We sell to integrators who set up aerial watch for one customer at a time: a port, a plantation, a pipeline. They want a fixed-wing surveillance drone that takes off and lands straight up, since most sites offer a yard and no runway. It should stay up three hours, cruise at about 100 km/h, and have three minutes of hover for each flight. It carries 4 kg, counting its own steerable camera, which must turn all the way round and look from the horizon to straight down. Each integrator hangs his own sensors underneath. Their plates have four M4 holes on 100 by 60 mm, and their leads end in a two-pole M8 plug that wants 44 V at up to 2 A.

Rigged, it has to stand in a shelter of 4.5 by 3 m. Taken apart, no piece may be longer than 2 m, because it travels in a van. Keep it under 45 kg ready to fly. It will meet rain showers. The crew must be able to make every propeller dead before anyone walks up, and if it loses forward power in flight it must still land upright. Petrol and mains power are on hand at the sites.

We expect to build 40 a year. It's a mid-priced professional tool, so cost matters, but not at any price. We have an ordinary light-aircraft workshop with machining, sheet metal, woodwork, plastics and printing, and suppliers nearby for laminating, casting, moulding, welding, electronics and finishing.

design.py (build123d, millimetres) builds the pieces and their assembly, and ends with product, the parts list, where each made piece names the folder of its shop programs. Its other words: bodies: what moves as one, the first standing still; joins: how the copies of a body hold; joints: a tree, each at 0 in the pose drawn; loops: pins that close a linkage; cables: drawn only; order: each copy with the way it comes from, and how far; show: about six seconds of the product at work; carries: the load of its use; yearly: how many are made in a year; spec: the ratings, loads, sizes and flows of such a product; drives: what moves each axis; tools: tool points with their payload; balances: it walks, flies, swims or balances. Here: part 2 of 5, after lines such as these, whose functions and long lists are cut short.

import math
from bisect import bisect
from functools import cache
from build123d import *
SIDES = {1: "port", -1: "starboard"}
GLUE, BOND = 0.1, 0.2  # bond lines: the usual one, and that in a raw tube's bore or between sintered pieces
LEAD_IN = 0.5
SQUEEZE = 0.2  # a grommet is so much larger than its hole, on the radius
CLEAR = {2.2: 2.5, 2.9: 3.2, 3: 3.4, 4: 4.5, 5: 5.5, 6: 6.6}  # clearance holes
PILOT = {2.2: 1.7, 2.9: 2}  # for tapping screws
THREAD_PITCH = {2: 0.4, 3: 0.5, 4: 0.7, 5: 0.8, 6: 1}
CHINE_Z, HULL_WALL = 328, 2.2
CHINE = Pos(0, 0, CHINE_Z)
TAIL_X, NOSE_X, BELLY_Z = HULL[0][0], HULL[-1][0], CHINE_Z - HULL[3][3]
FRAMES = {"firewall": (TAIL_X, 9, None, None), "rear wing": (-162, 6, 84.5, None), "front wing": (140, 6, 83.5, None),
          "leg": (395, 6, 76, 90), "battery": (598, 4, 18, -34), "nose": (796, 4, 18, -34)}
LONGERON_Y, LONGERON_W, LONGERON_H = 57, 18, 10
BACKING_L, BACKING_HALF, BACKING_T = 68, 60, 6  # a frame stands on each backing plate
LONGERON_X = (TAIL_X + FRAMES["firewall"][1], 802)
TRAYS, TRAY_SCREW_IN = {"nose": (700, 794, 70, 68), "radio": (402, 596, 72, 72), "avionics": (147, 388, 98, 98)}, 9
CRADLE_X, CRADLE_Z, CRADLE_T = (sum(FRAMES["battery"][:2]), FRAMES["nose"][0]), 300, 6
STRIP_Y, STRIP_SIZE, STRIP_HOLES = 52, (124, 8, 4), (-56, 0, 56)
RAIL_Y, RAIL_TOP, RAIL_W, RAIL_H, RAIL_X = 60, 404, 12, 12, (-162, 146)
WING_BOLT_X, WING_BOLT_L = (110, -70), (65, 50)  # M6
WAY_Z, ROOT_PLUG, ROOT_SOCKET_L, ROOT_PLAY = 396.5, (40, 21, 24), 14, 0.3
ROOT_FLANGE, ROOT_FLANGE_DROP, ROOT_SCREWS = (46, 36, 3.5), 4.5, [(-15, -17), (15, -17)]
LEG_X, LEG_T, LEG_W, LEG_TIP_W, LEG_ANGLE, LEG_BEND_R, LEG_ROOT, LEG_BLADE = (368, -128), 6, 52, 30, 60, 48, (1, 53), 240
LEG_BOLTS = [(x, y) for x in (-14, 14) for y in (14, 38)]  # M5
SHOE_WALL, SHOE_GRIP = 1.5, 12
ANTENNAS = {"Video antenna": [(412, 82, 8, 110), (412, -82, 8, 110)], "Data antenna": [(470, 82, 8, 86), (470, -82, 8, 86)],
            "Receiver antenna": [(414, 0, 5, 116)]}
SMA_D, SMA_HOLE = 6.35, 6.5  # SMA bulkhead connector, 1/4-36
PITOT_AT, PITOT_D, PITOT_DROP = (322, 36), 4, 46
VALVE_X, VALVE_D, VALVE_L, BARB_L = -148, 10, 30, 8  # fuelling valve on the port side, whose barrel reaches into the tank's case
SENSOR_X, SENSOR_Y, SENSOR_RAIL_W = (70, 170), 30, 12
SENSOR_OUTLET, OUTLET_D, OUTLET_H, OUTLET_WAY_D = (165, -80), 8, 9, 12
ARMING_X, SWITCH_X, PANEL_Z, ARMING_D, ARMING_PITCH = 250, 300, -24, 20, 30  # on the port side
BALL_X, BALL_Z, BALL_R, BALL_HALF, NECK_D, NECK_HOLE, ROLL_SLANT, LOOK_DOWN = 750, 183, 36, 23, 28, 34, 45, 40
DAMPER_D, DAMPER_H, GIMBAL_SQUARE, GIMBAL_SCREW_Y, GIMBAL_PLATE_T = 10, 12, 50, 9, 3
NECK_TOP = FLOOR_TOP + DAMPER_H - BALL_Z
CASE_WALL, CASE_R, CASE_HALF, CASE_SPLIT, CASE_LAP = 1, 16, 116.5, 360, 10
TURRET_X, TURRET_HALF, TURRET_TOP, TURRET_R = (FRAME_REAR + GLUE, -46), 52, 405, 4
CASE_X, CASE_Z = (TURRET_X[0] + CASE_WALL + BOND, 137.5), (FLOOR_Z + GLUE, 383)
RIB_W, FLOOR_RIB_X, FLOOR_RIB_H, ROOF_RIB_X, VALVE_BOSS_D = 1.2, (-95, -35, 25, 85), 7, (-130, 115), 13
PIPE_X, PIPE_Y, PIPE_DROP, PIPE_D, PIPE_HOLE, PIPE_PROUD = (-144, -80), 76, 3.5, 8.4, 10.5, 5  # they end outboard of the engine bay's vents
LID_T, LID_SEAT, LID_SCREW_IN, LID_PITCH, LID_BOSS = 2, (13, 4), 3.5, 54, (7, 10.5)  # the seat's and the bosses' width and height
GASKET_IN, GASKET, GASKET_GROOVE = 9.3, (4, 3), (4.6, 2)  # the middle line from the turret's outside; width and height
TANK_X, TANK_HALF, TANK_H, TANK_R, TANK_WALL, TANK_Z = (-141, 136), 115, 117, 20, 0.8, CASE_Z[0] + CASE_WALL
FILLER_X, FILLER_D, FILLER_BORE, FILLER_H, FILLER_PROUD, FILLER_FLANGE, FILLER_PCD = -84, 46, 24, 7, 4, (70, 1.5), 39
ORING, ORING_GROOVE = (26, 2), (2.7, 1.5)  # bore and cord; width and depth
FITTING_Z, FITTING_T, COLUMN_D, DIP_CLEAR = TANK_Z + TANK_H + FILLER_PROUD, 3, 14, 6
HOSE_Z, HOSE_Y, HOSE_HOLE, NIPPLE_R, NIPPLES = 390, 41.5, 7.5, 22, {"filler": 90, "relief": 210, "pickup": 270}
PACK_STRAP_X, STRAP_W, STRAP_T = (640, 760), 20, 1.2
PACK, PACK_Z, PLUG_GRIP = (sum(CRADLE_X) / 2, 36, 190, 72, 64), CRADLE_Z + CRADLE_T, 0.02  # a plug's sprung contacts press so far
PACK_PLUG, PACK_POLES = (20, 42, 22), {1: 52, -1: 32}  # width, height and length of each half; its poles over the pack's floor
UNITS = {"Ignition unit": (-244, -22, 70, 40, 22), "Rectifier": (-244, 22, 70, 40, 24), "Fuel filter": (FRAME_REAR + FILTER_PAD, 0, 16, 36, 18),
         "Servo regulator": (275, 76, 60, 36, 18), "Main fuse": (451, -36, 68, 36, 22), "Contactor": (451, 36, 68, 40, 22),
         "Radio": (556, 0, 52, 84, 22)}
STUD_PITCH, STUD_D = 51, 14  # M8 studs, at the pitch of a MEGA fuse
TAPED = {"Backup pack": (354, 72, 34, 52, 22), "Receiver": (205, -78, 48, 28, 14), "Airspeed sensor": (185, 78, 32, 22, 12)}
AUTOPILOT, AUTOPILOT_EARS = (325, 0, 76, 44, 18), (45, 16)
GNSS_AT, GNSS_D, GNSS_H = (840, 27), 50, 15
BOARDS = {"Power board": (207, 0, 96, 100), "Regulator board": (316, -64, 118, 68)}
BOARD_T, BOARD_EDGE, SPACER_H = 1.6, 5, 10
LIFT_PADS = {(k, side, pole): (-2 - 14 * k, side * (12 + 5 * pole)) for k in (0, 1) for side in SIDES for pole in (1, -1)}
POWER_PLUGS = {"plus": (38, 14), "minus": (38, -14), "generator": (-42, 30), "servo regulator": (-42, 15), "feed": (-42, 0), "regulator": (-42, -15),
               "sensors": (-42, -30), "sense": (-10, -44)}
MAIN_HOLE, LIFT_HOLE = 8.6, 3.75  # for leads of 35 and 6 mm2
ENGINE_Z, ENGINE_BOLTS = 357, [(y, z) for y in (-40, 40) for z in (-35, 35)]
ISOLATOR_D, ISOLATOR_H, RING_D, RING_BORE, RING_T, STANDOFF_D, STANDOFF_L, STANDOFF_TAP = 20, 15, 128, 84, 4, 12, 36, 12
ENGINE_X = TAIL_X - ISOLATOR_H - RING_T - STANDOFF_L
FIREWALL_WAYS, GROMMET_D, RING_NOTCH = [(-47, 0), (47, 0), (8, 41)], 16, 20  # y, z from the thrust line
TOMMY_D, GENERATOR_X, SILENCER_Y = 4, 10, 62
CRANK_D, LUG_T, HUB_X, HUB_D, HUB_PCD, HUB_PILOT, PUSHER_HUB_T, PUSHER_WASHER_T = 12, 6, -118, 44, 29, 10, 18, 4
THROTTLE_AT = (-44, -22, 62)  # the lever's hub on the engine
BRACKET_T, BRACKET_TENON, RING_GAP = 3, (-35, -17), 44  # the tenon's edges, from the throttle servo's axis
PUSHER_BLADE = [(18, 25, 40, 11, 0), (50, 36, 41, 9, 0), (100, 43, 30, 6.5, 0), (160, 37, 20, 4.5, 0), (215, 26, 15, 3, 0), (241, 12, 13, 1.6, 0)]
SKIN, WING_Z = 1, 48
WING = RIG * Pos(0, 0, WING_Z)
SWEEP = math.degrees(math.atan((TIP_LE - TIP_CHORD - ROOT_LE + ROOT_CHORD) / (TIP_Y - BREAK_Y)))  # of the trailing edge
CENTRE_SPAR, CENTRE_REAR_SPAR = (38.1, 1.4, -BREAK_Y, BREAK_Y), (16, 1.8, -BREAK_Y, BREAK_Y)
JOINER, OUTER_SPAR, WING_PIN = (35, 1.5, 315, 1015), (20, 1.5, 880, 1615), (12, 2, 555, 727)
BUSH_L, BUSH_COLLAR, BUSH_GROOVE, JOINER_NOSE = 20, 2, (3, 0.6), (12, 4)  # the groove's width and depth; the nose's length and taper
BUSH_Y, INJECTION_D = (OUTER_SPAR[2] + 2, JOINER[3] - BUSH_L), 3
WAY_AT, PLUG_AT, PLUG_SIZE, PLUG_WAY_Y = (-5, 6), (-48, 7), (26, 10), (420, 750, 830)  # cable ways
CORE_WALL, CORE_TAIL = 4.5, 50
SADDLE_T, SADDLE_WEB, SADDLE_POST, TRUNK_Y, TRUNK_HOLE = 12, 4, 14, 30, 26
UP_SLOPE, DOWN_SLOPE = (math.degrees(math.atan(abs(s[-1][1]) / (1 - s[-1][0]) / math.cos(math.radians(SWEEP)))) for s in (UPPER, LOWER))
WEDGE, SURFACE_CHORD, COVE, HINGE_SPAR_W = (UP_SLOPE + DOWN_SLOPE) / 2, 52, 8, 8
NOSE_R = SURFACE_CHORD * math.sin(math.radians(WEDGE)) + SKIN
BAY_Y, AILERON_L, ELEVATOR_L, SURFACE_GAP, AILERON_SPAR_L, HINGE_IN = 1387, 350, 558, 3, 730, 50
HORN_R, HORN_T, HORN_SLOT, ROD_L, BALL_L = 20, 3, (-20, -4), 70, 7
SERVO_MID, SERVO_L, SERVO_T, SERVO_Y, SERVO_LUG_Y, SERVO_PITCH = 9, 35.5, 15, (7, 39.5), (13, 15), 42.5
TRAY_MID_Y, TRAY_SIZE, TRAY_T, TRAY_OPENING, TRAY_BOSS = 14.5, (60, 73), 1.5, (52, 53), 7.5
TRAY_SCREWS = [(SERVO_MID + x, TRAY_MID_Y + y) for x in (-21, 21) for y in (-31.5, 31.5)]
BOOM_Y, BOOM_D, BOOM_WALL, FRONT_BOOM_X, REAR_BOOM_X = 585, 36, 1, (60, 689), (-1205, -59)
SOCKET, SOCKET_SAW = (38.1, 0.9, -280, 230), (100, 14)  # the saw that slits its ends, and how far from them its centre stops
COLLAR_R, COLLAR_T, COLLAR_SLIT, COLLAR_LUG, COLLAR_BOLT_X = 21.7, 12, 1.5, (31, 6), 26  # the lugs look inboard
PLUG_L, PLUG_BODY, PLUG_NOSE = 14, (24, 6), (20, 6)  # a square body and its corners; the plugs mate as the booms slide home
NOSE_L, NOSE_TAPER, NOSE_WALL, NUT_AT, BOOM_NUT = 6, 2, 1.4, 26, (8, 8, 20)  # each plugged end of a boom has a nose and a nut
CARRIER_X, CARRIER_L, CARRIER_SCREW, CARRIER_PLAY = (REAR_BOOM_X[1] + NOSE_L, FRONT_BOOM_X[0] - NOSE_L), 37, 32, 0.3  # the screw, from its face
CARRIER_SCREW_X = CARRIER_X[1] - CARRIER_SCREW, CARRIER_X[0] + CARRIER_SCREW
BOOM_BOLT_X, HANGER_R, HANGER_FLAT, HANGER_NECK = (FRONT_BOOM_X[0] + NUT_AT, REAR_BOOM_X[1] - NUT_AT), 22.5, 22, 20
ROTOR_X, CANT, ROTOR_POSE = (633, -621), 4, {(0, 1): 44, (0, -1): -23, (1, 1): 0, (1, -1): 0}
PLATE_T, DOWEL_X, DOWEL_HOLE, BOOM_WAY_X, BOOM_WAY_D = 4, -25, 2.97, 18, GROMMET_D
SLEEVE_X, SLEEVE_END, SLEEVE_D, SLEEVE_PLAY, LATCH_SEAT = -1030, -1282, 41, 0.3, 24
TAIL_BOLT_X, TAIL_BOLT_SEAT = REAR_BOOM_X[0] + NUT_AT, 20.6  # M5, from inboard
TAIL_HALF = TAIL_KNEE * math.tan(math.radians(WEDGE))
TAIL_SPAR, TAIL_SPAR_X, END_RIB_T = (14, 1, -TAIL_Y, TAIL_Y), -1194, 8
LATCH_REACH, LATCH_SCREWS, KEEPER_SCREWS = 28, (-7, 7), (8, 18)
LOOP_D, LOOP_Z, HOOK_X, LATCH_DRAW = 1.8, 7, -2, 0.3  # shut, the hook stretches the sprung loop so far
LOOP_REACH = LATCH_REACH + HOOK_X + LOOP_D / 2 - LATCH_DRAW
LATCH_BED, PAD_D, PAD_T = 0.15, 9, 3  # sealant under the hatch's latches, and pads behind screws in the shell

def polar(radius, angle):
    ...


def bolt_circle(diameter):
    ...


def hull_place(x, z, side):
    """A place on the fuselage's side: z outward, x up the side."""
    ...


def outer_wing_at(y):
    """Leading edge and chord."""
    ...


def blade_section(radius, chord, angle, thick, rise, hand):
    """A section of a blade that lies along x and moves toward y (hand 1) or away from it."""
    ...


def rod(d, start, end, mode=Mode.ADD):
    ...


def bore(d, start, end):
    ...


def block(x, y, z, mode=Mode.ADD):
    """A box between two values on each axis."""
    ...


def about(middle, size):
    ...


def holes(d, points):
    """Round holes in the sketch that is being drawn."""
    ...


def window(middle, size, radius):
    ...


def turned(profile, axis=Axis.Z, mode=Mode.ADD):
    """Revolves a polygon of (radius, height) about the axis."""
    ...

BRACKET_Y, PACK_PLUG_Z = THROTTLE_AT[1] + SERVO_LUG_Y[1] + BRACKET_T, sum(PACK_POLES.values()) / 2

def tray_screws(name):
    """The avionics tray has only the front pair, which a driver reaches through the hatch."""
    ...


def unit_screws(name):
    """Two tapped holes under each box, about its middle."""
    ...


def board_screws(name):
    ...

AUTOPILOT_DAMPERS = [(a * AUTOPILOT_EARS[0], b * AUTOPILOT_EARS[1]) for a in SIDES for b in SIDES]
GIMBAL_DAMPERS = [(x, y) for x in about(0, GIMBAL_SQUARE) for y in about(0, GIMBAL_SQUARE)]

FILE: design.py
@cache
def make_nut_strip():
    """Bonded inside the belly, for the cover's screws."""
    length, width, height = STRIP_SIZE
    with BuildPart() as strip:
        block(about(0, length), about(0, width), (0, height))
        with Locations(*[(x, 0, height) for x in STRIP_HOLES]):
            Hole(3 / 2)
    return strip.part


def grommet(hole, wall, lips=2):
    """For a hole in a wall that stands on z = 0."""
    r = hole / 2
    far_lip = [(r + 1.2, wall), (r + 0.6, wall + 1.5), (r - 1.2, wall + 1.5)] if lips > 1 else [(r - 1.2, wall)]
    with BuildPart() as ring:
        turned([(r - 1.2, -1.5), (r + 1.5, -1.5), (r + 1.5, 0), (r + SQUEEZE, 0), (r + SQUEEZE, wall), *far_lip])
    return ring.part


@cache
def make_firewall_grommet():
    return grommet(GROMMET_D, FRAMES["firewall"][1])


@cache
def make_bulkhead_grommet():
    return grommet(GROMMET_D, FRAMES["rear wing"][1])


def make_hose_grommet():
    return grommet(HOSE_HOLE, FRAMES["rear wing"][1] + GLUE + CASE_WALL)


@cache
def make_drain_grommet():
    """Lets the belly flex round a pipe of the tank's case."""
    return grommet(PIPE_HOLE, HULL_WALL)


@cache
def make_trunk_grommet():
    """Lines the hole through the wing's skin and foam, and is stopped with fuel-proof putty that peels out."""
    return grommet(TRUNK_HOLE, SKIN + CORE_WALL, 1)


SENSOR_RAIL_L = 2 * LONGERON_Y + LONGERON_W


@cache
def make_sensor_rail():
    """Bonded between belly and longerons. Two screws blank its holes until sensors are hung on."""
    with BuildPart() as rail:
        block(about(0, SENSOR_RAIL_W), about(0, SENSOR_RAIL_L), (0, BACKING_T))
        with Locations(*[(0, side * SENSOR_Y, BACKING_T) for side in SIDES]):
            Hole(4 / 2)
    return rail.part


LONGERON_HOLES = [x for name in TRAYS for x, y in tray_screws(name) if y > 0]


@cache
def make_longeron():
    with BuildPart() as longeron:
        block(LONGERON_X, about(0, LONGERON_W), (0, LONGERON_H))
        with Locations(*[(x, 0, LONGERON_H) for x in LONGERON_HOLES]):
            Hole(PILOT[2.9] / 2)
    return longeron.part


@cache
def make_wing_rail():
    """Takes the wing bolts, and hands the lift to two frames."""
    with BuildPart() as rail:
        block(RAIL_X, about(0, RAIL_W), (-RAIL_H, 0))
        with Locations(*[(x, 0, 0) for x in WING_BOLT_X]):
            Hole(6 / 2)
    return rail.part


KNEE = Pos(0, LEG_ROOT[1], -LEG_T - LEG_BEND_R) * Rot(-LEG_ANGLE, 0, 0) * Pos(0, 0, LEG_BEND_R)  # the blade's underside; y runs down it
FOOT = KNEE * Pos(0, LEG_BLADE, 0)


@cache
def make_leg():
    with BuildPart() as leg:
        block(about(0, LEG_W), LEG_ROOT, (-LEG_T, 0))
        revolve(leg.faces().sort_by(Axis.Y)[-1], Axis((0, LEG_ROOT[1], -LEG_T - LEG_BEND_R), (-1, 0, 0)), LEG_ANGLE)
        with BuildSketch(Plane(KNEE)):
            Polygon((-LEG_W / 2, 0), (LEG_W / 2, 0), (LEG_TIP_W / 2, LEG_BLADE), (-LEG_TIP_W / 2, LEG_BLADE), align=None)
        extrude(amount=LEG_T)
        with Locations(*LEG_BOLTS):
            Hole(CLEAR[5] / 2, LEG_T)
    return leg.part


@cache
def make_shoe():
    """Bonded over the leg's tip, with a sole that lies flat on the ground."""
    wide = LEG_TIP_W + (LEG_W - LEG_TIP_W) * SHOE_GRIP / LEG_BLADE
    with BuildPart() as shoe:
        block(about(0, wide + 2 * SHOE_WALL), (-SHOE_GRIP, 20), (-SHOE_WALL, LEG_T + SHOE_WALL))
        fillet(shoe.edges().filter_by(Axis.Y), SHOE_WALL)
        with BuildSketch(Plane.XY.offset(-GLUE / 2)):
            Polygon((-(wide + GLUE) / 2, -SHOE_GRIP), ((wide + GLUE) / 2, -SHOE_GRIP), ((LEG_TIP_W + GLUE) / 2, 0), (-(LEG_TIP_W + GLUE) / 2, 0), align=None)
        extrude(amount=LEG_T + GLUE, mode=Mode.SUBTRACT)
        split(bisect_by=Plane(FOOT.inverse() * Pos(0, 0, -BELLY_Z)))
    return shoe.part


BACKING_BOLTS = [(x, side * y) for x, y in LEG_BOLTS for side in SIDES]


@cache
def make_backing_plate():
    with BuildPart() as plate:
        with BuildSketch():
            RectangleRounded(BACKING_L, 2 * BACKING_HALF, 4)
            window((0, 0), (12, 84), 5.5)
            holes(5, BACKING_BOLTS)
        extrude(amount=BACKING_T)
    return plate.part


# Fuel system

def pillow(x, half, z, radius, inset=0.0, mode=Mode.ADD):
    """A box with all its edges rounded, so far inside those sizes, in the piece that is being built."""
    box = Solid.make_box(x[1] - x[0] - 2 * inset, 2 * (half - inset), z[1] - z[0] - 2 * inset, Plane((x[0] + inset, inset - half, z[0] + inset)))
    add(box.fillet(radius - inset, box.edges()), mode=mode)


def case_body(inset=0.0, mode=Mode.ADD):
    pillow(CASE_X, CASE_HALF, CASE_Z, CASE_R, inset, mode)


def plan_of(x, half, radius, inset, z, mode=Mode.ADD):
    """A rounded rectangle so far inside those sizes, between two heights, in the piece that is being built."""
    with BuildSketch(Plane.XY.offset(z[0])) as plan:
        with Locations((sum(x) / 2, 0)):
            RectangleRounded(x[1] - x[0] - 2 * inset, 2 * (half - inset), radius)
    extrude(plan.sketch, z[1] - z[0], mode=mode)


def turret(inset, z, mode=Mode.ADD, radius=None):
    plan_of(TURRET_X, TURRET_HALF, radius or max(TURRET_R - inset, 1), inset, z, mode)


def drain_pipes(d, mode=Mode.ADD):
    """From the lowest place behind the bladder, ahead under the floor and down through the belly."""
    z = CASE_Z[0] - PIPE_DROP
    for y in (PIPE_Y, -PIPE_Y):
        rear, front = ((x, y, z) for x in PIPE_X)
        rod(d, (PIPE_X[0], y, z + CASE_R), rear, mode)
        rod(d, rear, front, mode)
        rod(d, front, (PIPE_X[1], y, BELLY_Z - PIPE_PROUD), mode)
        for corner in (rear, front):
            add(Solid.make_sphere(d / 2 + 0.1, Plane(corner, z_dir=PORT)), mode=mode)


def valve_place():
    return CHINE * hull_place(VALVE_X, PANEL_Z, 1)


def make_tank_tub():
    """Bonded on the longerons, with ribs between them; a boss seals on the fuelling valve's barrel."""
    on_valve = lambda depth: (valve_place() * Pos(0, 0, -depth)).position
    with BuildPart() as tub:
        case_body()
        split(bisect_by=Plane.XY.offset(CASE_SPLIT), keep=Keep.BOTTOM)
        for x in FLOOR_RIB_X:
            block(about(x, RIB_W), about(0, 2 * LONGERON_Y - LONGERON_W - 1), (CASE_Z[0] - FLOOR_RIB_H, CASE_Z[0]))
        drain_pipes(PIPE_D)
        rod(VALVE_BOSS_D, on_valve(2 * HULL_WALL), on_valve(VALVE_L + 2))
        case_body(CASE_WALL, Mode.SUBTRACT)
        drain_pipes(PIPE_D - 2 * CASE_WALL, Mode.SUBTRACT)
        bore(VALVE_D + BOND, on_valve(0), on_valve(VALVE_L + BARB_L))
    return tub.part


LID_SCREWS = [*((x, y) for x in (TURRET_X[0] + LID_SCREW_IN, TURRET_X[1] - LID_SCREW_IN) for y in about(0, LID_PITCH)),
              *((x, side * (TURRET_HALF - LID_SCREW_IN)) for x in about(sum(TURRET_X) / 2, LID_PITCH) for side in SIDES)]


def gasket_ring(width, z, mode=Mode.ADD):
    """A ring on the gasket's line, in the piece that is being built."""
    with BuildSketch(Plane.XY.offset(z[0])) as ring:
        with Locations((sum(TURRET_X) / 2, 0)):
            for side, kind in zip(SIDES, (Mode.ADD, Mode.SUBTRACT)):
                more = side * width - 2 * GASKET_IN
                RectangleRounded(TURRET_X[1] - TURRET_X[0] + more, 2 * TURRET_HALF + more, 2 * TURRET_R + side * width / 2, mode=kind)
    extrude(ring.sketch, z[1] - z[0], mode=mode)


def make_tank_roof():
    """Laps the tub, and bears under the wing rails, beside their bolts. Bladder and filter come out through its turret."""
    seat, (boss_d, boss_h) = TURRET_TOP - LID_SEAT[1], LID_BOSS
    with BuildPart() as roof:
        case_body()
        split(bisect_by=Plane.XY.offset(CASE_SPLIT))
        plan_of(CASE_X, CASE_HALF, CASE_R + CASE_WALL + BOND, -CASE_WALL - BOND, (CASE_SPLIT - CASE_LAP, CASE_SPLIT + 2))
        plan_of(CASE_X, CASE_HALF, CASE_R + BOND, -BOND, (CASE_SPLIT - CASE_LAP, CASE_SPLIT), Mode.SUBTRACT)
        turret(0, (CASE_SPLIT + 2, TURRET_TOP))
        for side in SIDES:
            block(ROOF_RIB_X, about(side * (RAIL_Y + RAIL_W / 2 - RIB_W), RIB_W), (CASE_Z[1], RAIL_TOP - RAIL_H - BOND))
        case_body(CASE_WALL, Mode.SUBTRACT)
        turret(CASE_WALL, (CASE_SPLIT + 4, seat), Mode.SUBTRACT)
        turret(LID_SEAT[0], (seat, TURRET_TOP), Mode.SUBTRACT, TURRET_R)
        gasket_ring(GASKET_GROOVE[0], (TURRET_TOP - GASKET_GROOVE[1], TURRET_TOP), Mode.SUBTRACT)
        for x, y in LID_SCREWS:
            rod(boss_d - 0.4, (x, y, seat), (x, y, TURRET_TOP - boss_h))
            bore(PILOT[2.9] + 0.4, (x, y, TURRET_TOP), (x, y, TURRET_TOP - boss_h + 1.5))
        for _, y in unit_screws("Fuel filter"):
            ends = [(x, y, HOSE_Z) for x in (TURRET_X[0], UNITS["Fuel filter"][0])]
            rod(PAD_D, *ends)
            bore(CLEAR[3], *ends)
        bore(HOSE_HOLE, (TURRET_X[0], HOSE_Y, HOSE_Z), (TURRET_X[0] + CASE_WALL, HOSE_Y, HOSE_Z))
    return roof.part


def make_lid_gasket():
    """As thick as it is before the lid presses it."""
    floor_z = TURRET_TOP - GASKET_GROOVE[1]
    with BuildPart() as gasket:
        gasket_ring(GASKET[0], (floor_z, floor_z + GASKET[1]))
    return gasket.part


def make_tank_lid():
    """Its lip locates and stiffens it, and it holds the bladder's neck up."""
    with BuildPart() as lid:
        turret(LID_SEAT[0] + 0.4, (TURRET_TOP - LID_SEAT[1], TURRET_TOP), radius=TURRET_R)
        turret(LID_SEAT[0] + 0.4 + LID_T, (TURRET_TOP - LID_SEAT[1], TURRET_TOP), Mode.SUBTRACT, TURRET_R - LID_T)
        turret(0, (TURRET_TOP, TURRET_TOP + LID_T))
        with Locations(*[(x, y, TURRET_TOP + LID_T) for x, y in LID_SCREWS]):
            Hole(CLEAR[2.9] / 2)
        with Locations((FILLER_X, 0, TURRET_TOP + LID_T)):
            Hole(CLEAR[4] / 2)
    return lid.part


def make_tank():
    """A bladder of 7 litres, close to the balance point. It holds no air, and comes out folded."""
    with BuildPart() as tank:
        for inset, mode in ((0, Mode.ADD), (TANK_WALL, Mode.SUBTRACT)):
            pillow(TANK_X, TANK_HALF, (0, TANK_H), TANK_R, inset, mode)
        bore(FILLER_D, (FILLER_X, 0, TANK_H / 2), (FILLER_X, 0, TANK_H))
    return tank.part


FILLER_SCREWS = [polar(FILLER_PCD / 2, 60 * k) for k in range(6)]


def make_tank_neck():
    """Its flange is vulcanised into the bladder; its face, on z = 0, has the O-ring's groove and six blind holes."""
    r, inside, groove, (wide, deep) = FILLER_D / 2, -FILLER_PROUD - TANK_WALL, ORING[0] / 2, ORING_GROOVE
    rim, thick = FILLER_FLANGE[0] / 2, FILLER_FLANGE[1]
    with BuildPart() as neck:
        turned([(FILLER_BORE / 2, 0), (groove, 0), (groove, -deep), (groove + wide, -deep), (groove + wide, 0), (r, 0), (r, inside), (rim, inside),
                (rim, inside - thick), (r, -FILLER_H), (FILLER_BORE / 2, -FILLER_H)])
        for x, y in FILLER_SCREWS:
            bore(3, (x, y, 0), (x, y, 1 - FILLER_H))
    return neck.part


def make_neck_seal():
    with BuildPart() as ring:
        Torus(sum(ORING) / 2, ORING[1] / 2)
    return ring.part


COLUMN_H = TURRET_TOP - FITTING_Z


def make_fitting_plate():
    """Shuts the neck. It has a dip tube, and nipples for three hoses of bore 3; the relief valve lies in its column."""
    high = HOSE_Z - FITTING_Z
    with BuildPart() as plate:
        rod(FILLER_D, (0, 0, 0), (0, 0, FITTING_T))
        rod(COLUMN_D, (0, 0, 0), (0, 0, COLUMN_H))
        rod(5, (0, 0, 0), (0, 0, TANK_Z + DIP_CLEAR - FITTING_Z))
        for turn in NIPPLES.values():
            rod(4, (0, 0, high), (*polar(NIPPLE_R, turn), high))
        bore(4, (0, 0, COLUMN_H), (0, 0, COLUMN_H - 10))
        for x, y in FILLER_SCREWS:
            bore(CLEAR[3], (x, y, 0), (x, y, FITTING_T))
    return plate.part


def make_fuelling_valve():
    """A flange on z = 0, a barrel, and a barb for hose of bore 3; shut, until the pump's probe pushes it open."""
    r, end = VALVE_D / 2, -VALVE_L - BARB_L
    with BuildPart() as valve:
        turned([(1.2, 2), (r + 1.5, 2), (r + 2, 0), (r, 0), (r, -VALVE_L), (1.7, -VALVE_L), (1.7, end + 3), (2.1, end + 3), (1.6, end), (1.2, end)])
        rod(2.4, (0, 0, -2), (0, 0, -12))
    return valve.part


# Equipment

def strap(outline, rounded, radius):
    """Webbing round a section, given by its port half from below."""
    with BuildPart() as band:
        with BuildSketch(Plane.YZ) as loop:
            Polygon(*outline, *[(-y, z) for y, z in outline[::-1]], align=None)
            fillet([v for v in loop.vertices() if v.Y > rounded], radius)
            inner = loop.face()
            offset(amount=STRAP_T)
            add(inner, mode=Mode.SUBTRACT)
        extrude(amount=STRAP_W / 2, both=True)
    return band.part


@cache
def make_pack_strap():
    return strap([(PACK[3], -CRADLE_T), (PACK[3], PACK[4])], 0, 4)


def case(length, width, height, radius=3):
    """A box on z = 0 with round upright corners, in the piece that is being built."""
    with BuildSketch() as plan:
        RectangleRounded(length, width, radius)
    extrude(plan.sketch, height)


def pack_connector(start, end, less=0.0, mode=Mode.ADD):
    """A length along x of the packs' connector, whose two bevelled corners key it."""
    half, high = (size / 2 - less for size in PACK_PLUG[:2])
    side = [(half, -high), (half, high - 5), (half - 5, high)]
    outline = Face(Wire.make_polygon([(start, y, PACK_PLUG_Z + z) for y, z in side + [(-y, z) for y, z in side[::-1]]]))
    add(Solid.extrude(outline, (end - start, 0, 0)), mode=mode)


PACK_FACE = -PACK[2] / 2 - PACK_PLUG[2]


@cache
def make_pack():
    length, width, height = PACK[2:]
    with BuildPart() as pack:
        block(about(0, length), about(0, width), (0, height))
        fillet(pack.edges().filter_by(Axis.X), 4)
        pack_connector(-length / 2, PACK_FACE)
        pack_connector(PACK_FACE, PACK_FACE + 15, 1.5, Mode.SUBTRACT)
    return pack.part


@cache
def make_pack_plug():
    """On the aircraft's harness, in which the two packs are joined in series."""
    with BuildPart() as plug:
        pack_connector(PACK_FACE, PACK_FACE - PACK_PLUG[2])
        pack_connector(PACK_FACE, PACK_FACE + 14, 1.5 - PLUG_GRIP)
    return plug.part


def unit(name, fins=0):
    """A bought box with a socket in each end and two M3 holes underneath."""
    length, width, height = UNITS[name][2:]
    with BuildPart() as box:
        case(length, width, height)
        for side in SIDES:
            block(about(side * length / 2, 8), about(0, 0.5 * width), (7, 13), Mode.SUBTRACT)
        for k in range(fins):
            block(about(0, length + 2), about((k - (fins - 1) / 2) * width / (fins + 1), 2.5), (height - 5, height), Mode.SUBTRACT)
        for x, y in unit_screws(name):
            bore(3, (x, y, 0), (x, y, 6))
    return box.part


def make_ignition_unit():
    return unit("Ignition unit")


def make_rectifier():
    return unit("Rectifier", 6)


def make_servo_regulator():
    return unit("Servo regulator", 5)


def make_radio():
    return unit("Radio", 12)


def studded(name):
    """A bought box with a lid between two booted studs, and a socket for a thin lead in its rear end."""
    length, width, height = UNITS[name][2:]
    with BuildPart() as holder:
        case(length, width, height - 7)
        block(about(0, STUD_PITCH - STUD_D - 4), about(0, width - 8), (0, height))
        for x in about(0, STUD_PITCH):
            rod(STUD_D, (x, 0, 0), (x, 0, height))
        block(about(-length / 2, 8), about(0, 0.5 * width), (7, 13), Mode.SUBTRACT)
        for x, y in unit_screws(name):
            bore(3, (x, y, 0), (x, y, 6))
    return holder.part


def make_main_fuse():
    return studded("Main fuse")


def make_contactor():
    return studded("Contactor")


def make_fuel_filter():
    length, width, height = UNITS["Fuel filter"][2:]
    with BuildPart() as body:
        case(length, width, 7)
        rod(14, (0, -width / 2, height - 5), (0, width / 2, height - 5))
        rod(4, (0, -width / 2 - 8, height - 5), (0, width / 2 + 8, height - 5))
        for x, y in unit_screws("Fuel filter"):
            bore(3, (x, y, 0), (x, y, 6))
    return body.part


def taped(name):
    """A light box that sits on foam tape, with a socket in its top."""
    length, width, height = TAPED[name][2:]
    with BuildPart() as box:
        case(length, width, height)
        block(about(length / 2 - 7, 6), about(0, 0.5 * width), (height - 4, height), Mode.SUBTRACT)
    return box.part


def make_backup_pack():
    return taped("Backup pack")


def make_receiver():
    return taped("Receiver")


def make_airspeed_sensor():
    return taped("Airspeed sensor")


def make_autopilot():
    length, width, height = AUTOPILOT[2:]
    with BuildPart() as autopilot:
        case(2 * AUTOPILOT_EARS[0] + 10, width, 3, 5)
        case(length, width, height)
        case(38, 38, height + 20, 5)  # the cube with the inertial units
        for x in (-29, 29):
            for y in (-13, 0, 13):
                block(about(x, 10), about(y, 5), (height - 5, height), Mode.SUBTRACT)
        for side in SIDES:
            block(about(0, 26), about(side * width / 2, 8), (7, 13), Mode.SUBTRACT)
        for x, y in AUTOPILOT_DAMPERS:
            bore(CLEAR[3], (x, y, 0), (x, y, 3))
    return autopilot.part


@cache
def make_satellite_receiver():
    with BuildPart() as puck:
        rod(GNSS_D, (0, 0, 0), (0, 0, GNSS_H))
        fillet(puck.edges().sort_by(Axis.Z)[-1], 6)
    return puck.part


def board(name, wire_holes=()):
    with BuildPart() as bare:
        with BuildSketch():
            Rectangle(*BOARDS[name][2:])
            holes(3.2, board_screws(name))
            for d, points in wire_holes:
                holes(d, points)
        extrude(amount=BOARD_T)
    return bare.part


def make_power_board():
    return board("Power board", [(MAIN_HOLE, [POWER_PLUGS["plus"], POWER_PLUGS["minus"]]), (LIFT_HOLE, LIFT_PADS.values())])


def make_regulator_board():
    return board("Regulator board")


@cache
def make_spacer():
    with BuildPart() as spacer:
        with BuildSketch():
            RegularPolygon(5.5 / 2, 6, major_radius=False)
            holes(3, [(0, 0)])
        extrude(amount=SPACER_H)
    return spacer.part


@cache
def make_damper():
    with BuildPart() as damper:
        r = DAMPER_D / 2
        turned([(1.5, 0), (r, 0), (r, 2), (r - 1, DAMPER_H / 2), (r, DAMPER_H - 2), (r, DAMPER_H), (1.5, DAMPER_H),
                (1.5, DAMPER_H - 5.6), (0, DAMPER_H - 5.6), (0, 5.6), (1.5, 5.6)])
    return damper.part


def antenna(name):
    """Hangs from z = 0 on an SMA bulkhead connector."""
    d, length = ANTENNAS[name][0][2:]
    with BuildPart() as whip:
        turned([(0, 8), (SMA_D / 2, 8), (SMA_D / 2, 0), (5, 0), (5, -9), (d / 2, -12), (0.42 * d, 2 - length), (0.25 * d, -length), (0, -length)])
    return whip.part


@cache
def make_video_antenna():
    return antenna("Video antenna")


@cache
def make_data_antenna():
    return antenna("Data antenna")


def make_receiver_antenna():
    return antenna("Receiver antenna")


@cache
def make_antenna_nut():
    return nut(SMA_D, 8, 2)


def make_sensor_socket():
    """An M8 panel socket that hangs from z = 0, under its sealing cap."""
    r = OUTLET_D / 2
    with BuildPart() as socket:
        turned([(0, OUTLET_H), (r, OUTLET_H), (r, 0), (r + 1.5, 0), (r + 1.5, -2), (r + 0.5, -2), (r + 0.5, -6), (r, -6.5), (0, -6.5)])
    return socket.part


def make_socket_nut():
    return nut(OUTLET_D, 11, 2.5)


def make_pitot():
    with BuildPart() as pitot:
        rod(PITOT_D, (0, 0, 4), (0, 0, -PITOT_DROP))
        rod(2, (0, 0, 4), (0, 0, 8))
        rod(9, (0, 0, 0), (0, 0, -2))
        rod(PITOT_D + 0.6, (-4, 0, -PITOT_DROP), (22, 0, -PITOT_DROP))
        bore(1.5, (10, 0, -PITOT_DROP), (22, 0, -PITOT_DROP))
    return pitot.part


def make_arming_socket():
    with BuildPart() as socket:
        with BuildSketch():
            SlotOverall(ARMING_PITCH + 9, ARMING_D + 4, rotation=90)
            holes(CLEAR[2.2], [(0, y) for y in about(0, ARMING_PITCH)])
        extrude(amount=1)
        rod(ARMING_D, (0, 0, 0), (0, 0, -22))
        bore(15, (0, 0, 1), (0, 0, -14))
    return socket.part


def make_arming_plug():
    with BuildPart() as plug:
        turned([(0, -14), (7, -14), (7.5, -13), (7.5, 1), (9, 1), (9, 5), (0, 5)])
        block((-2, 2), (-8, 8), (5, 16))
        bore(6, (-2, 0, 11), (2, 0, 11))
    return plug.part


def make_ignition_switch():
    with BuildPart() as switch:
        block(about(0, 13), about(0, 8), (-13, -3))
        block(about(0, 10), about(0, 0.8), (-18, -13))
        turned([(0, -3), (4, -3), (4, -HULL_WALL - GLUE), (3, -HULL_WALL - GLUE), (3, 6), (1.3, 6), (1.6, 14), (0, 15)])
    return switch.part


def make_switch_nut():
    return nut(6, 10, 3.2)


@cache
def make_latch():
    """An over-centre draw latch, shut; a sprung safety catch hooks over its lever's end."""
    with BuildPart() as latch:
        block((-18, 12), (-5, 5), (0, 1))
        for side in SIDES:
            block((-12, 12), (side * 4, side * 5), (0, 9))
        block((-16, -10.5), (-5, 5), (8, 9))
        block((-3.5, 3.5), (-5, 5), (8, 9))
        block((-17, -16), (-2, 2), (0, 10))
        block((-17, -14.5), (-2, 2), (9, 10))
        bore(LOOP_D + GLUE / 2, (0, -5, LOOP_Z), (0, 5, LOOP_Z))
        for x in LATCH_SCREWS:
            bore(CLEAR[2.2], (x, 0, 0), (x, 0, 1))
    return latch.part


@cache
def make_latch_loop():
    """Of spring wire, at its free length; the bow in its sides gives as the lever goes over."""
    side = [(0, 6.2), (LOOP_REACH / 2, 8), (LOOP_REACH, 6.2)]
    corners = [(x, y, LOOP_Z) for x, y in side + [(x, -y) for x, y in side[::-1]]]
    with BuildPart() as loop:
        for start, end in zip(corners, corners[1:] + corners[:1]):
            rod(LOOP_D, start, end)
        with Locations(*corners):
            Sphere(LOOP_D / 2 + 0.1)
    return loop.part

@cache
def make_keeper():
    """Its hook has a lip over the loop's bar."""
    with BuildPart() as keeper:
        block((HOOK_X - 1.5, KEEPER_SCREWS[1] + 4), (-4, 4), (0, 1))
        block((HOOK_X - 1.5, HOOK_X), (-3.5, 3.5), (0, 11))
        block((HOOK_X - 1.5, HOOK_X + 2.5), (-3.5, 3.5), (9.8, 11))
        for x in KEEPER_SCREWS:
            bore(CLEAR[2.2], (x, 0, 0), (x, 0, 1))
    return keeper.part


# Camera gimbal, about the middle of its ball

ROLL_WAY = Vector(-polar(1, ROLL_SLANT)[0], 0, polar(1, ROLL_SLANT)[1])
PAN_Z = BALL_R + 14  # where the pan arm meets the neck


def make_gimbal_plate():
    with BuildPart() as plate:
        with BuildSketch():
            RectangleRounded(GIMBAL_SQUARE + 12, GIMBAL_SQUARE + 12, 6)
            holes(CLEAR[3], GIMBAL_DAMPERS + [(0, y) for y in about(0, 2 * GIMBAL_SCREW_Y)])
            holes(8, [(0, 0)])
        extrude(amount=GIMBAL_PLATE_T)
    return plate.part


def make_gimbal_neck():
    """Holds the pan motor and the slip ring."""
    with BuildPart() as neck:
        rod(NECK_D, (0, 0, PAN_Z + 0.3), (0, 0, NECK_TOP))
        bore(10.1, (0, 0, PAN_Z), (0, 0, PAN_Z + 14.1))
        for y in about(0, 2 * GIMBAL_SCREW_Y):
            bore(3, (0, y, NECK_TOP), (0, y, NECK_TOP - 6))
    return neck.part


def make_gimbal_arm():
    """Turns under the neck, and carries the roll motor."""
    with BuildPart() as arm:
        rod(NECK_D, (0, 0, PAN_Z - 8), (0, 0, PAN_Z))
        rod(10, (0, 0, PAN_Z), (0, 0, PAN_Z + 14))
        rod(28, ROLL_WAY * (BALL_R + 8.3), ROLL_WAY * (BALL_R + 22))
        with BuildSketch(Plane.XZ):
            Polygon((-8, PAN_Z - 1), (-30, PAN_Z - 1), (-38, PAN_Z - 12), (-30, PAN_Z - 14), (-20, PAN_Z - 7), (-8, PAN_Z - 7), align=None)
        extrude(amount=8, both=True)
        bore(8.1, ROLL_WAY * BALL_R, ROLL_WAY * (BALL_R + 16.1))
    return arm.part


def make_gimbal_yoke():
    """Two cheeks with the tilt motor, and the band that joins them behind the ball."""
    with BuildPart() as yoke:
        with Locations(Rot(0, ROLL_SLANT, 0)):
            Sphere(BALL_R + 3, rotation=(90, 0, 0))
            block((-BALL_R - 4, -12), (-BALL_R, BALL_R), (-11, 11), Mode.INTERSECT)
        Sphere(BALL_R, rotation=(90, 0, 0))
        rod(24, ROLL_WAY * 30, ROLL_WAY * (BALL_R + 8))
        rod(8, ROLL_WAY * 30, ROLL_WAY * (BALL_R + 16))
        between = Solid.make_box(100, 2 * BALL_HALF + 0.6, 100, Plane((-50, -BALL_HALF - 0.3, -50)))
        add(Solid.make_sphere(BALL_R + 0.4, Plane.XZ).intersect(between), mode=Mode.SUBTRACT)
        for side in SIDES:
            rod(10, (0, side * (BALL_HALF - 6), 0), (0, side * (BALL_HALF + 2), 0))
    return yoke.part


def make_camera_ball():
    """Looks along x through a recessed window."""
    with BuildPart() as ball:
        Sphere(BALL_R, rotation=(90, 0, 0))
        block((-BALL_R - 1, BALL_R - 5), about(0, 2 * BALL_HALF), about(0, 2 * BALL_R + 2), Mode.INTERSECT)
        turned([(0, 0), (17, 0), (17, BALL_R - 2), (14.5, BALL_R - 2), (13, BALL_R - 4), (0, BALL_R - 4)], Axis.X)
        for side in SIDES:
            bore(10.1, (0, side * (BALL_HALF - 6.1), 0), (0, side * BALL_HALF, 0))
    return ball.part


# Engine, about the middle of its mounting face

@cache
def make_isolator():
    """A rubber bobbin with an M5 stud at each end."""
    with BuildPart() as isolator:
        r = ISOLATOR_D / 2
        turned([(0, -18), (2.5, -18), (2.5, 0), (r, 0), (r, 2), (r - 1.5, ISOLATOR_H / 2), (r, ISOLATOR_H - 2), (r, ISOLATOR_H),
                (2.5, ISOLATOR_H), (2.5, ISOLATOR_H + 14), (0, ISOLATOR_H + 14)])
    return isolator.part


def make_engine_ring():
    """Notched, and open at the top, so that it can shake without touching leads, hose and throttle bracket."""
    with BuildPart() as ring:
        with BuildSketch() as outline:
            Circle(RING_D / 2)
            holes(RING_BORE, [(0, 0)])
            holes(RING_NOTCH, FIREWALL_WAYS[:2])
            Rectangle(RING_GAP, RING_D, align=(Align.CENTER, Align.MIN), mode=Mode.SUBTRACT)
            fillet([v for v in outline.vertices() if abs(math.hypot(v.X, v.Y) - RING_BORE / 2) < 0.01], 3)
            holes(CLEAR[5], ENGINE_BOLTS)
        extrude(amount=RING_T)
    return ring.part


@cache
def make_standoff():
    with BuildPart() as standoff:
        rod(STANDOFF_D, (0, 0, 0), (0, 0, STANDOFF_L))
        chamfer(standoff.edges().filter_by(GeomType.CIRCLE), LEAD_IN)
        bore(5 - THREAD_PITCH[5], (0, 0, 0), (0, 0, STANDOFF_L))
        bore(5, (0, 0, 0), (0, 0, STANDOFF_TAP))
        bore(5, (0, 0, STANDOFF_L), (0, 0, STANDOFF_L - STANDOFF_TAP))
        bore(TOMMY_D, (-STANDOFF_D, 0, STANDOFF_L / 2), (STANDOFF_D, 0, STANDOFF_L / 2))  # for the bar that tightens it
    return standoff.part


CYLINDER_X = {1: -50, -1: -40}
THROTTLE_SERVO = Pos(THROTTLE_AT) * Pos(ROD_L, 0, 0) * Rot(0, -90, 0)


def make_engine():
    """Crankcase, two finned cylinders with their plugs, and the carburettor."""
    x, y, z = THROTTLE_AT
    with BuildPart() as engine:
        turned([(0, 0), (34, 0), (34, -8), (31, -10), (31, -72), (20, -82), (16, -92), (0, -92)], Axis.X)
        with BuildSketch(Plane.YZ):
            for across, up in ENGINE_BOLTS[:2]:
                SlotCenterPoint((0, 0), (across, up), 15)
            holes(CLEAR[5], ENGINE_BOLTS)
        extrude(amount=-LUG_T)
        for side, at in CYLINDER_X.items():
            fins = [(r, 48 + 5 * k + dy) for k in range(11) for r, dy in ((23, 0), (33, 0), (33, 1.8), (23, 1.8))]
            turned([(0, 0), (25, 0), (25, 38), (23, 38), *fins, (20, 104), (8, 104), (8, 110), (6.5, 110), (6.5, 124), (0, 124)], Axis((at, 0, 0), (0, side, 0)))
            block(about(at, 26), about(side * SILENCER_Y, 20), (0, 36))
        block(about(x, 32), about(0, 32), (20, z + 10))
        turned([(9, z + 10), (12, z + 10), (16, z + 24), (14, z + 24)], Axis((x, 0, 0), (0, 0, 1)))
        bore(6.1, (x, y, z), (x, 12, z))
        bore(CRANK_D + 0.1, (1, 0, 0), (HUB_X, 0, 0))
    return engine.part


BRACKET_SCREWS = [(0, z) for z in about(SERVO_MID, SERVO_PITCH)]


def make_throttle_bracket():
    """About the servo's axis. Tenoned into the firewall, it holds the servo in the air ahead of the engine, off its heat and shaking."""
    wall, (low, high) = TAIL_X - ENGINE_X - THROTTLE_AT[0] - ROD_L, BRACKET_TENON
    through_wall = wall + FRAMES["firewall"][1]
    with BuildPart() as bracket:
        with BuildSketch():
            Polygon((-13, -19), (15, -19), (20, low - 3), (wall, low - 3), (wall, low), (through_wall, low), (through_wall, high), (wall, high), (wall, -9),
                    (13, 37), (-13, 37), align=None)
            window((0, SERVO_MID), (SERVO_T + 0.6, SERVO_L + 0.6), 1)
            holes(2, BRACKET_SCREWS)
        extrude(amount=BRACKET_T)
    return bracket.part


@cache
def make_silencer():
    """It blows outboard, clear of the propeller."""
    with BuildPart() as silencer:
        rod(34, (-35, 0, 20), (35, 0, 20))
        fillet(silencer.edges().filter_by(GeomType.CIRCLE), 6)
        block(about(0, 26), about(0, 20), (0, 10))
        turned([(5, 14), (6, 14), (6, 28), (5, 28)], Axis((0, 0, 20), (0, 1, 0)))
    return silencer.part


def make_crankshaft():
    """With the propeller hub: a pilot of 10 and four M5."""
    with BuildPart() as shaft:
        nose, end = GENERATOR_X + 30, HUB_X - PUSHER_HUB_T - PUSHER_WASHER_T
        turned([(0, nose), (CRANK_D / 2, nose), (CRANK_D / 2, -92.2), (15, -92.2), (15, HUB_X + 16), (HUB_D / 2, HUB_X + 14), (HUB_D / 2, HUB_X),
                (HUB_PILOT / 2, HUB_X), (HUB_PILOT / 2, end), (0, end)], Axis.X)
        for y, z in bolt_circle(HUB_PCD):
            bore(5, (HUB_X, y, z), (HUB_X + 16, y, z))
    return shaft.part


def wound_stator(teeth, yoke_r, tip_r, heights):
    """Teeth with their coils and pole shoes, in the piece that is being built."""
    pitch = 2 * math.pi / teeth
    with BuildSketch(Plane.XY.offset(heights[0])) as lamination:
        Circle(yoke_r + 0.5)
        with PolarLocations((yoke_r + tip_r - 1) / 2, teeth):
            Rectangle(tip_r - yoke_r - 1, 0.85 * pitch * yoke_r)
        with PolarLocations(tip_r - 1, teeth):
            Rectangle(1.6, 0.8 * pitch * tip_r)
    extrude(lamination.sketch, heights[1] - heights[0])


def make_generator_stator():
    with BuildPart() as stator:
        rod(24, (0, 0, -GENERATOR_X), (0, 0, 20))
        wound_stator(12, 17, 29, (6, 20))
        bore(CRANK_D + 1, (0, 0, -GENERATOR_X), (0, 0, 20))
    return stator.part


def make_generator_rotor():
    with BuildPart() as bell:
        turned([(CRANK_D / 2, 22), (30, 22), (30, 4), (34.5, 4), (34.5, 24), (32, 26), (10, 26), (10, 30), (CRANK_D / 2, 30)])
        for x, y in bolt_circle(42):
            bore(12, (x, y, 20), (x, y, 30))
    return bell.part


def lever(shaft_d, reach):
    """An arm that points down from a shaft along y, with an M3 hole at its tip, in the piece that is being built."""
    with BuildSketch(Plane.XZ) as outline:
        Polygon((-4.5, 0), (-3.5, -HORN_R), (3.5, -HORN_R), (4.5, 0), align=None)
        with Locations((0, -HORN_R)):
            Circle(3.5)
        holes(3, [(0, -HORN_R)])
    extrude(outline.sketch, HORN_T / 2, both=True)
    rod(9.4, (0, -HORN_T / 2, 0), (0, 4, 0))
    rod(shaft_d, (0, 0, 0), (0, reach, 0))


def make_throttle_lever():
    with BuildPart() as throttle:
        lever(6, 11.9 - THROTTLE_AT[1])
    return throttle.part


def propeller(rows, hand, hub_d, hub_t, pilot, pcd, bolt):
    """Two blades on a hub that stands on z = 0; hand 1 turns counter-clockwise seen from above, and pulls upward."""
    blade = Solid.make_loft([blade_section(*row, hand) for row in rows])
    with BuildPart() as screw:
        rod(hub_d, (0, 0, 0), (0, 0, hub_t))
        with Locations(*[Pos(0, 0, hub_t / 2 - 0.15 * rows[0][3]) * Rot(0, 0, turn) for turn in (0, 180)]):
            add(blade)
        bore(pilot + 0.1, (0, 0, -5), (0, 0, hub_t + 5))
        for x, y in bolt_circle(pcd):
            bore(CLEAR[bolt], (x, y, -5), (x, y, hub_t + 5))
        bore(hub_d, (0, 0, hub_t), (0, 0, hub_t + 9))
        bore(hub_d, (0, 0, 0), (0, 0, -9))
    return screw.part


def make_pusher_propeller():
    return propeller(PUSHER_BLADE, 1, HUB_D + 4, PUSHER_HUB_T, HUB_PILOT, HUB_PCD, 5)


def hub_washer(d, thick, pilot, pcd, bolt):
    with BuildPart() as disc:
        with BuildSketch():
            Circle(d / 2)
            holes(pilot + 0.4, [(0, 0)])
            holes(CLEAR[bolt], bolt_circle(pcd))
        extrude(amount=thick)
    return disc.part


def make_pusher_washer():
    return hub_washer(HUB_D, PUSHER_WASHER_T, HUB_PILOT, HUB_PCD, 5)


# Wing

def tube(d, wall, start, end, cross=(), lead=0):
    """A tube along z, its ends chamfered by lead; cross: (z, turn about the tube from x, diameter, through both walls or not)."""
    with BuildPart() as length:
        rod(d, (0, 0, start), (0, 0, end))
        if lead:
            chamfer(length.edges().filter_by(GeomType.CIRCLE), lead)
        bore(d - 2 * wall, (0, 0, start), (0, 0, end))
        for z, turn, size, both in cross:
            bore(size, (*polar(d, turn), z), (*polar(-d * both, turn), z))
    return length.part


# Cross holes. A spar's x axis points up, and so does a boom's
SPAR_HOLES = [(side * BOOM_Y, 0, CLEAR[5], True) for side in SIDES]
JOINER_HOLES = [SPAR_HOLES[0], *((y + BUSH_L / 2, 90, INJECTION_D, True) for y in BUSH_Y)]  # those for the epoxy lie where bending doesn't stress it
SOCKET_HOLES = [*((x, 180, CLEAR[5], False) for x in BOOM_BOLT_X), (WAY_AT[0], 0, 22, False),
                *((x, 180, CLEAR[2.9], False) for x in CARRIER_SCREW_X)]
PIN_LEAD = 1.4


def boom_holes(k):
    """For the bolts, the leads, and the dowel that sets the motor's cant; turned over, a boom serves the other side."""
    return [(BOOM_BOLT_X[k], 0, CLEAR[5], True), (ROTOR_X[k] + BOOM_WAY_X, 90, BOOM_WAY_D, True),
            *((ROTOR_X[k] + DOWEL_X, turn, 3.2, False) for turn in (-CANT, 180 + CANT)), *[(TAIL_BOLT_X, 90, CLEAR[5], True)] * k]


BOOM_LATCH_X = SLEEVE_X + 15


def make_centre_spar():
    return tube(*CENTRE_SPAR, SPAR_HOLES, LEAD_IN)


def make_centre_rear_spar():
    return tube(*CENTRE_REAR_SPAR, lead=LEAD_IN)


@cache
def make_joiner():
    return tube(*JOINER, JOINER_HOLES, LEAD_IN)


@cache
def make_joiner_nose():
    """Bonded in the joiner's end, which lies on z = 0; it leads the joiner into the centre spar."""
    (length, taper), r, bore_r = JOINER_NOSE, JOINER[0] / 2 - 0.2, BUSH_D / 2
    with BuildPart() as nose:
        turned([(r - taper - NOSE_WALL, -length), (r - taper, -length), (r, 0), (bore_r, 0), (bore_r, length - LEAD_IN), (bore_r - LEAD_IN, length),
                (bore_r - NOSE_WALL, length), (bore_r - NOSE_WALL, 0)])
    return nose.part


@cache
def make_outer_spar():
    return tube(*OUTER_SPAR, lead=LEAD_IN)


@cache
def make_wing_pin():
    return tube(*WING_PIN, lead=PIN_LEAD)


def make_tail_spar():
    return tube(*TAIL_SPAR, lead=LEAD_IN)


SAW_STOPS = SOCKET[2] - SOCKET_SAW[1], SOCKET[3] + SOCKET_SAW[1]


@cache
def make_boom_socket():
    """Slit through both sides at each end, so that a collar closes it on the boom."""
    with BuildPart() as socket:
        add(tube(*SOCKET, SOCKET_HOLES))
        for z in SAW_STOPS:
            bore(SOCKET_SAW[0], (-COLLAR_SLIT / 2, 0, z), (COLLAR_SLIT / 2, 0, z))
    return socket.part


def collar_outline():
    with BuildSketch() as outline:
        Circle(COLLAR_R)
        Rectangle(COLLAR_LUG[0], 2 * COLLAR_LUG[1], align=(Align.MIN, Align.CENTER))
        fillet([v for v in outline.vertices() if 0 < v.X < COLLAR_R and abs(v.Y) > 1], 1.6)
    return outline.sketch


@cache
def make_socket_collar():
    """A slit collar; its screw passes one lug and is threaded in the other."""
    reach, half = COLLAR_LUG
    with BuildPart() as collar:
        extrude(collar_outline(), COLLAR_T / 2, both=True)
        Hole(SOCKET[0] / 2)
        block((0, reach), about(0, COLLAR_SLIT), about(0, COLLAR_T), Mode.SUBTRACT)
        bore(CLEAR[4], (COLLAR_BOLT_X, -half, 0), (COLLAR_BOLT_X, 0, 0))
        bore(4, (COLLAR_BOLT_X, 0, 0), (COLLAR_BOLT_X, half, 0))
    return collar.part


@cache
def make_front_boom():
    return tube(BOOM_D, BOOM_WALL, *FRONT_BOOM_X, boom_holes(0))


@cache
def make_rear_boom():
    return tube(BOOM_D, BOOM_WALL, *REAR_BOOM_X, boom_holes(1))


@cache
def make_boom_grommet():
    """Its groove takes the curve of the tube."""
    return grommet(BOOM_WAY_D, BOOM_WALL + 3)


def plug_body(start, end, more=0.0, mode=Mode.ADD):
    """A length along z of a boom connector's square body, or of its pocket, which takes it at any quarter turn."""
    across, corner = PLUG_BODY
    with BuildSketch(Plane.XY.offset(start)) as square:
        RectangleRounded(across + more, across + more, corner)
    extrude(square.sketch, end - start, mode=mode)


@cache
def make_round_socket():
    """Its face lies on z = 0, and a key clocks the plug."""
    across, deep = PLUG_NOSE
    with BuildPart() as socket:
        plug_body(-PLUG_L, 0)
        turned([(0, 0), (across / 2 + 1, 0), (across / 2 + 0.4, -0.6), (across / 2 + 0.4, -deep - 1), (0, -deep - 1)], mode=Mode.SUBTRACT)
        block((across / 2 - 2, across / 2 + 1), about(0, 3), (-deep - 1, -0.6))
    return socket.part


@cache
def make_round_plug():
    across, deep = PLUG_NOSE
    with BuildPart() as plug:
        plug_body(0, PLUG_L)
        turned([(0, 0), (across / 2, 0), (across / 2, LEAD_IN - deep), (across / 2 - LEAD_IN, -deep), (0, -deep)])
        block((across / 2 - 2.4, across), about(0, 3.8), (-deep, 0), Mode.SUBTRACT)
    return plug.part


NUT_SEAT = round(math.sqrt((BOOM_D / 2 - BOOM_WALL) ** 2 - (BOOM_NUT[1] / 2) ** 2), 1)  # its two edges lie on the boom's wall


@cache
def make_boom_nose():
    """Bonded in a boom's end, which lies on z = 0. It leads the boom in, seats the plug, and walls nut and bolt off from the leads."""
    r, (high, wide, length) = (BOOM_D - 2 * BOOM_WALL - GLUE) / 2, BOOM_NUT
    floor_z, end = PLUG_L - NOSE_L, NUT_AT + length / 2 + 2
    with BuildPart() as nose:
        turned([(0, -NOSE_L), (BOOM_D / 2 - NOSE_TAPER, -NOSE_L), (BOOM_D / 2, 0), (r, 0), (r, end - LEAD_IN), (r - LEAD_IN, end), (0, end)])
        plug_body(-NOSE_L, floor_z, GLUE, Mode.SUBTRACT)
        with BuildSketch(Plane.XY.offset(floor_z)):
            Circle(r - NOSE_WALL)
            with Locations((-2, 0)):
                Rectangle(r, wide + 2 * NOSE_WALL, align=(Align.MAX, Align.CENTER), mode=Mode.SUBTRACT)
        extrude(amount=end - floor_z, mode=Mode.SUBTRACT)
        block((-r, high - NUT_SEAT + GLUE / 2), about(0, wide + GLUE), about(NUT_AT, length + GLUE), Mode.SUBTRACT)
        bore(6, (-r, 0, NUT_AT), (-2 - NOSE_WALL, 0, NUT_AT))
    return nose.part


@cache
def make_boom_nut():
    """The bolt draws it, and the boom with it, against the socket's wall."""
    high, wide, length = BOOM_NUT
    with BuildPart() as bar:
        block((0, high), about(0, wide), about(0, length))
        bore(5, (0, 0, 0), (high, 0, 0))
    return bar.part


@cache
def make_receptacle_carrier():
    """Holds one receptacle, with its face on z = 0. It follows its own leads in from the socket's mouth, and stops short of the hole that they
    leave by. With its screw out and its contacts released from the root plug, a rod that is screwed into its face draws it out again."""
    r, across = (SOCKET[0] - 2 * SOCKET[1] - CARRIER_PLAY) / 2, PLUG_BODY[0]
    with BuildPart() as carrier:
        rod(2 * r, (0, 0, 0), (0, 0, -CARRIER_L))
        chamfer(carrier.edges().filter_by(GeomType.CIRCLE), LEAD_IN)
        bore(across - 2, (0, 0, 0), (0, 0, -CARRIER_L))
        bore(2 * (r - NOSE_WALL), (0, 0, -PLUG_L - 2), (0, 0, -CARRIER_L))
        plug_body(-PLUG_L, 0, GLUE, Mode.SUBTRACT)
        rod(8, (1 - r, 0, -CARRIER_SCREW), (10 - r, 0, -CARRIER_SCREW))
        bore(PILOT[2.9] + 0.4, (-r, 0, -CARRIER_SCREW), (10 - r, 0, -CARRIER_SCREW))
        bore(PILOT[2.9] + 0.4, (r / 2 + across / 4, 0, 0), (r / 2 + across / 4, 0, -PLUG_L - 2))
    return carrier.part


@cache
def make_root_socket():
    """Its flange covers the frame's window, and it comes out with the avionics tray."""
    width, height, _ = ROOT_PLUG
    with BuildPart() as socket:
        case(width, height, ROOT_SOCKET_L)
        with BuildSketch():
            with Locations((0, -ROOT_FLANGE_DROP)):
                RectangleRounded(*ROOT_FLANGE[:2], 3)
            holes(CLEAR[2.9], ROOT_SCREWS)
        extrude(amount=ROOT_FLANGE[2])
        block(about(0, width - 5), about(0, height - 5), (0, 7), Mode.SUBTRACT)
    return socket.part


@cache
def make_root_plug():
    """Its contacts are crimped on the leads, and clicked in when these have been drawn through the wing."""
    width, height, length = ROOT_PLUG
    with BuildPart() as plug:
        case(width, height, -length)
        block(about(0, width - 5), about(0, height - 5), (0, 6))
        chamfer(plug.edges().group_by(Axis.Z)[-1], LEAD_IN)
    return plug.part


@cache
def make_latch_saddle():
    """Bonded on the boom, a flat seat for the tail's latch; z runs out from the boom's axis."""
    with BuildPart() as saddle:
        block(about(0, 26), about(0, 12), (BOOM_D / 2 - 2, LATCH_SEAT))
        bore(BOOM_D + 2 * GLUE, (-13, 0, 0), (13, 0, 0))
        with Locations(*[(x, 0, LATCH_SEAT) for x in LATCH_SCREWS]):
            Hole(PILOT[2.2] / 2)
    return saddle.part


BUSH_D, BUSH_BORE = JOINER[0] - 2 * JOINER[1] - 2 * BOND, OUTER_SPAR[0] + 2 * GLUE


def bush(collar=0):
    """Centres the outer spar in the joiner. It goes in dry; epoxy is then pressed into its groove until it shows at the far hole and both ends."""
    wide, deep = BUSH_GROOVE
    with BuildPart() as ring:
        rod(BUSH_D, (0, 0, 0), (0, 0, BUSH_L))
        if collar:
            rod(JOINER[0], (0, 0, BUSH_L), (0, 0, BUSH_L + collar))
        ends = ring.edges().filter_by(GeomType.CIRCLE).group_by(Axis.Z)
        chamfer(ends[0] + ends[-1], LEAD_IN)
        turned([(r, z) for r, way in ((BUSH_D / 2 - deep, 1), (BUSH_D, -1)) for z in about(BUSH_L / 2, wide)[::way]], mode=Mode.SUBTRACT)
        bore(BUSH_BORE, (0, 0, 0), (0, 0, BUSH_L + collar))
    return ring.part


@cache
def make_spar_bush():
    return bush()


@cache
def make_collar_bush():
    """Its collar stops on the joiner's end."""
    return bush(BUSH_COLLAR)


def wing_point(x, z):
    """Where a point of the wing's section lies in the aircraft: x and z."""
    spot = (WING * Pos(x, 0, z)).position
    return spot.X, spot.Z


def bolt_places():
    """The wing bolts where they pass the skins, in the wing's own x, for the upper and for the lower skin."""
    return [[(WING.inverse() * Pos(x, 0, z)).position.X for x, z in zip(WING_BOLT_X, heights)]
            for heights in ([RAIL_TOP - RAIL_H + length + 6 for length in WING_BOLT_L], [RAIL_TOP + 9] * 2)]


def aileron_place(along):
    """On the port hinge line, so far from the middle of the bay: x halves the wedge, and y is the hinge."""
    lead, chord = outer_wing_at(BAY_Y)
    return Pos(lead - chord, BAY_Y, 0) * Rot(0, 0, -SWEEP) * Rot(0, WEDGE - UP_SLOPE, 0) * Pos(SURFACE_CHORD, along, 0)


AILERON_ALONG, ELEVATOR_Y = about(0, AILERON_L + SURFACE_GAP), ELEVATOR_L / 2 + SURFACE_GAP
HORN_PLACE = Rot(0, WEDGE, 0)  # square to a surface's underside
# The servo's axis seen from the hinge, one pushrod away, with its tray on the skin
WING_SERVO = HORN_PLACE * Pos(math.sqrt(ROD_L ** 2 - (SERVO_T / 2 - NOSE_R) ** 2), 0, SERVO_T / 2 - NOSE_R)
TAIL_SERVO = Pos(math.sqrt(ROD_L ** 2 - (SERVO_T / 2 - TAIL_HALF - SKIN) ** 2), 0, SERVO_T / 2 - TAIL_HALF - SKIN)


def tray_cuts(servo, hand=1):
    """The opening and the screw holes under a servo tray, in the skin's plan."""
    plan = lambda x, y: tuple((servo * Pos(x, hand * y, -SERVO_T / 2)).position)[:2]
    middle, ahead = plan(SERVO_MID, TRAY_MID_Y), plan(SERVO_MID + 1, TRAY_MID_Y)
    turn = math.degrees(math.atan2(ahead[1] - middle[1], ahead[0] - middle[0]))
    return [(*middle, turn, *TRAY_OPENING, 3)], [(*plan(x, y), CLEAR[2.2] + 0.3) for x, y in TRAY_SCREWS]
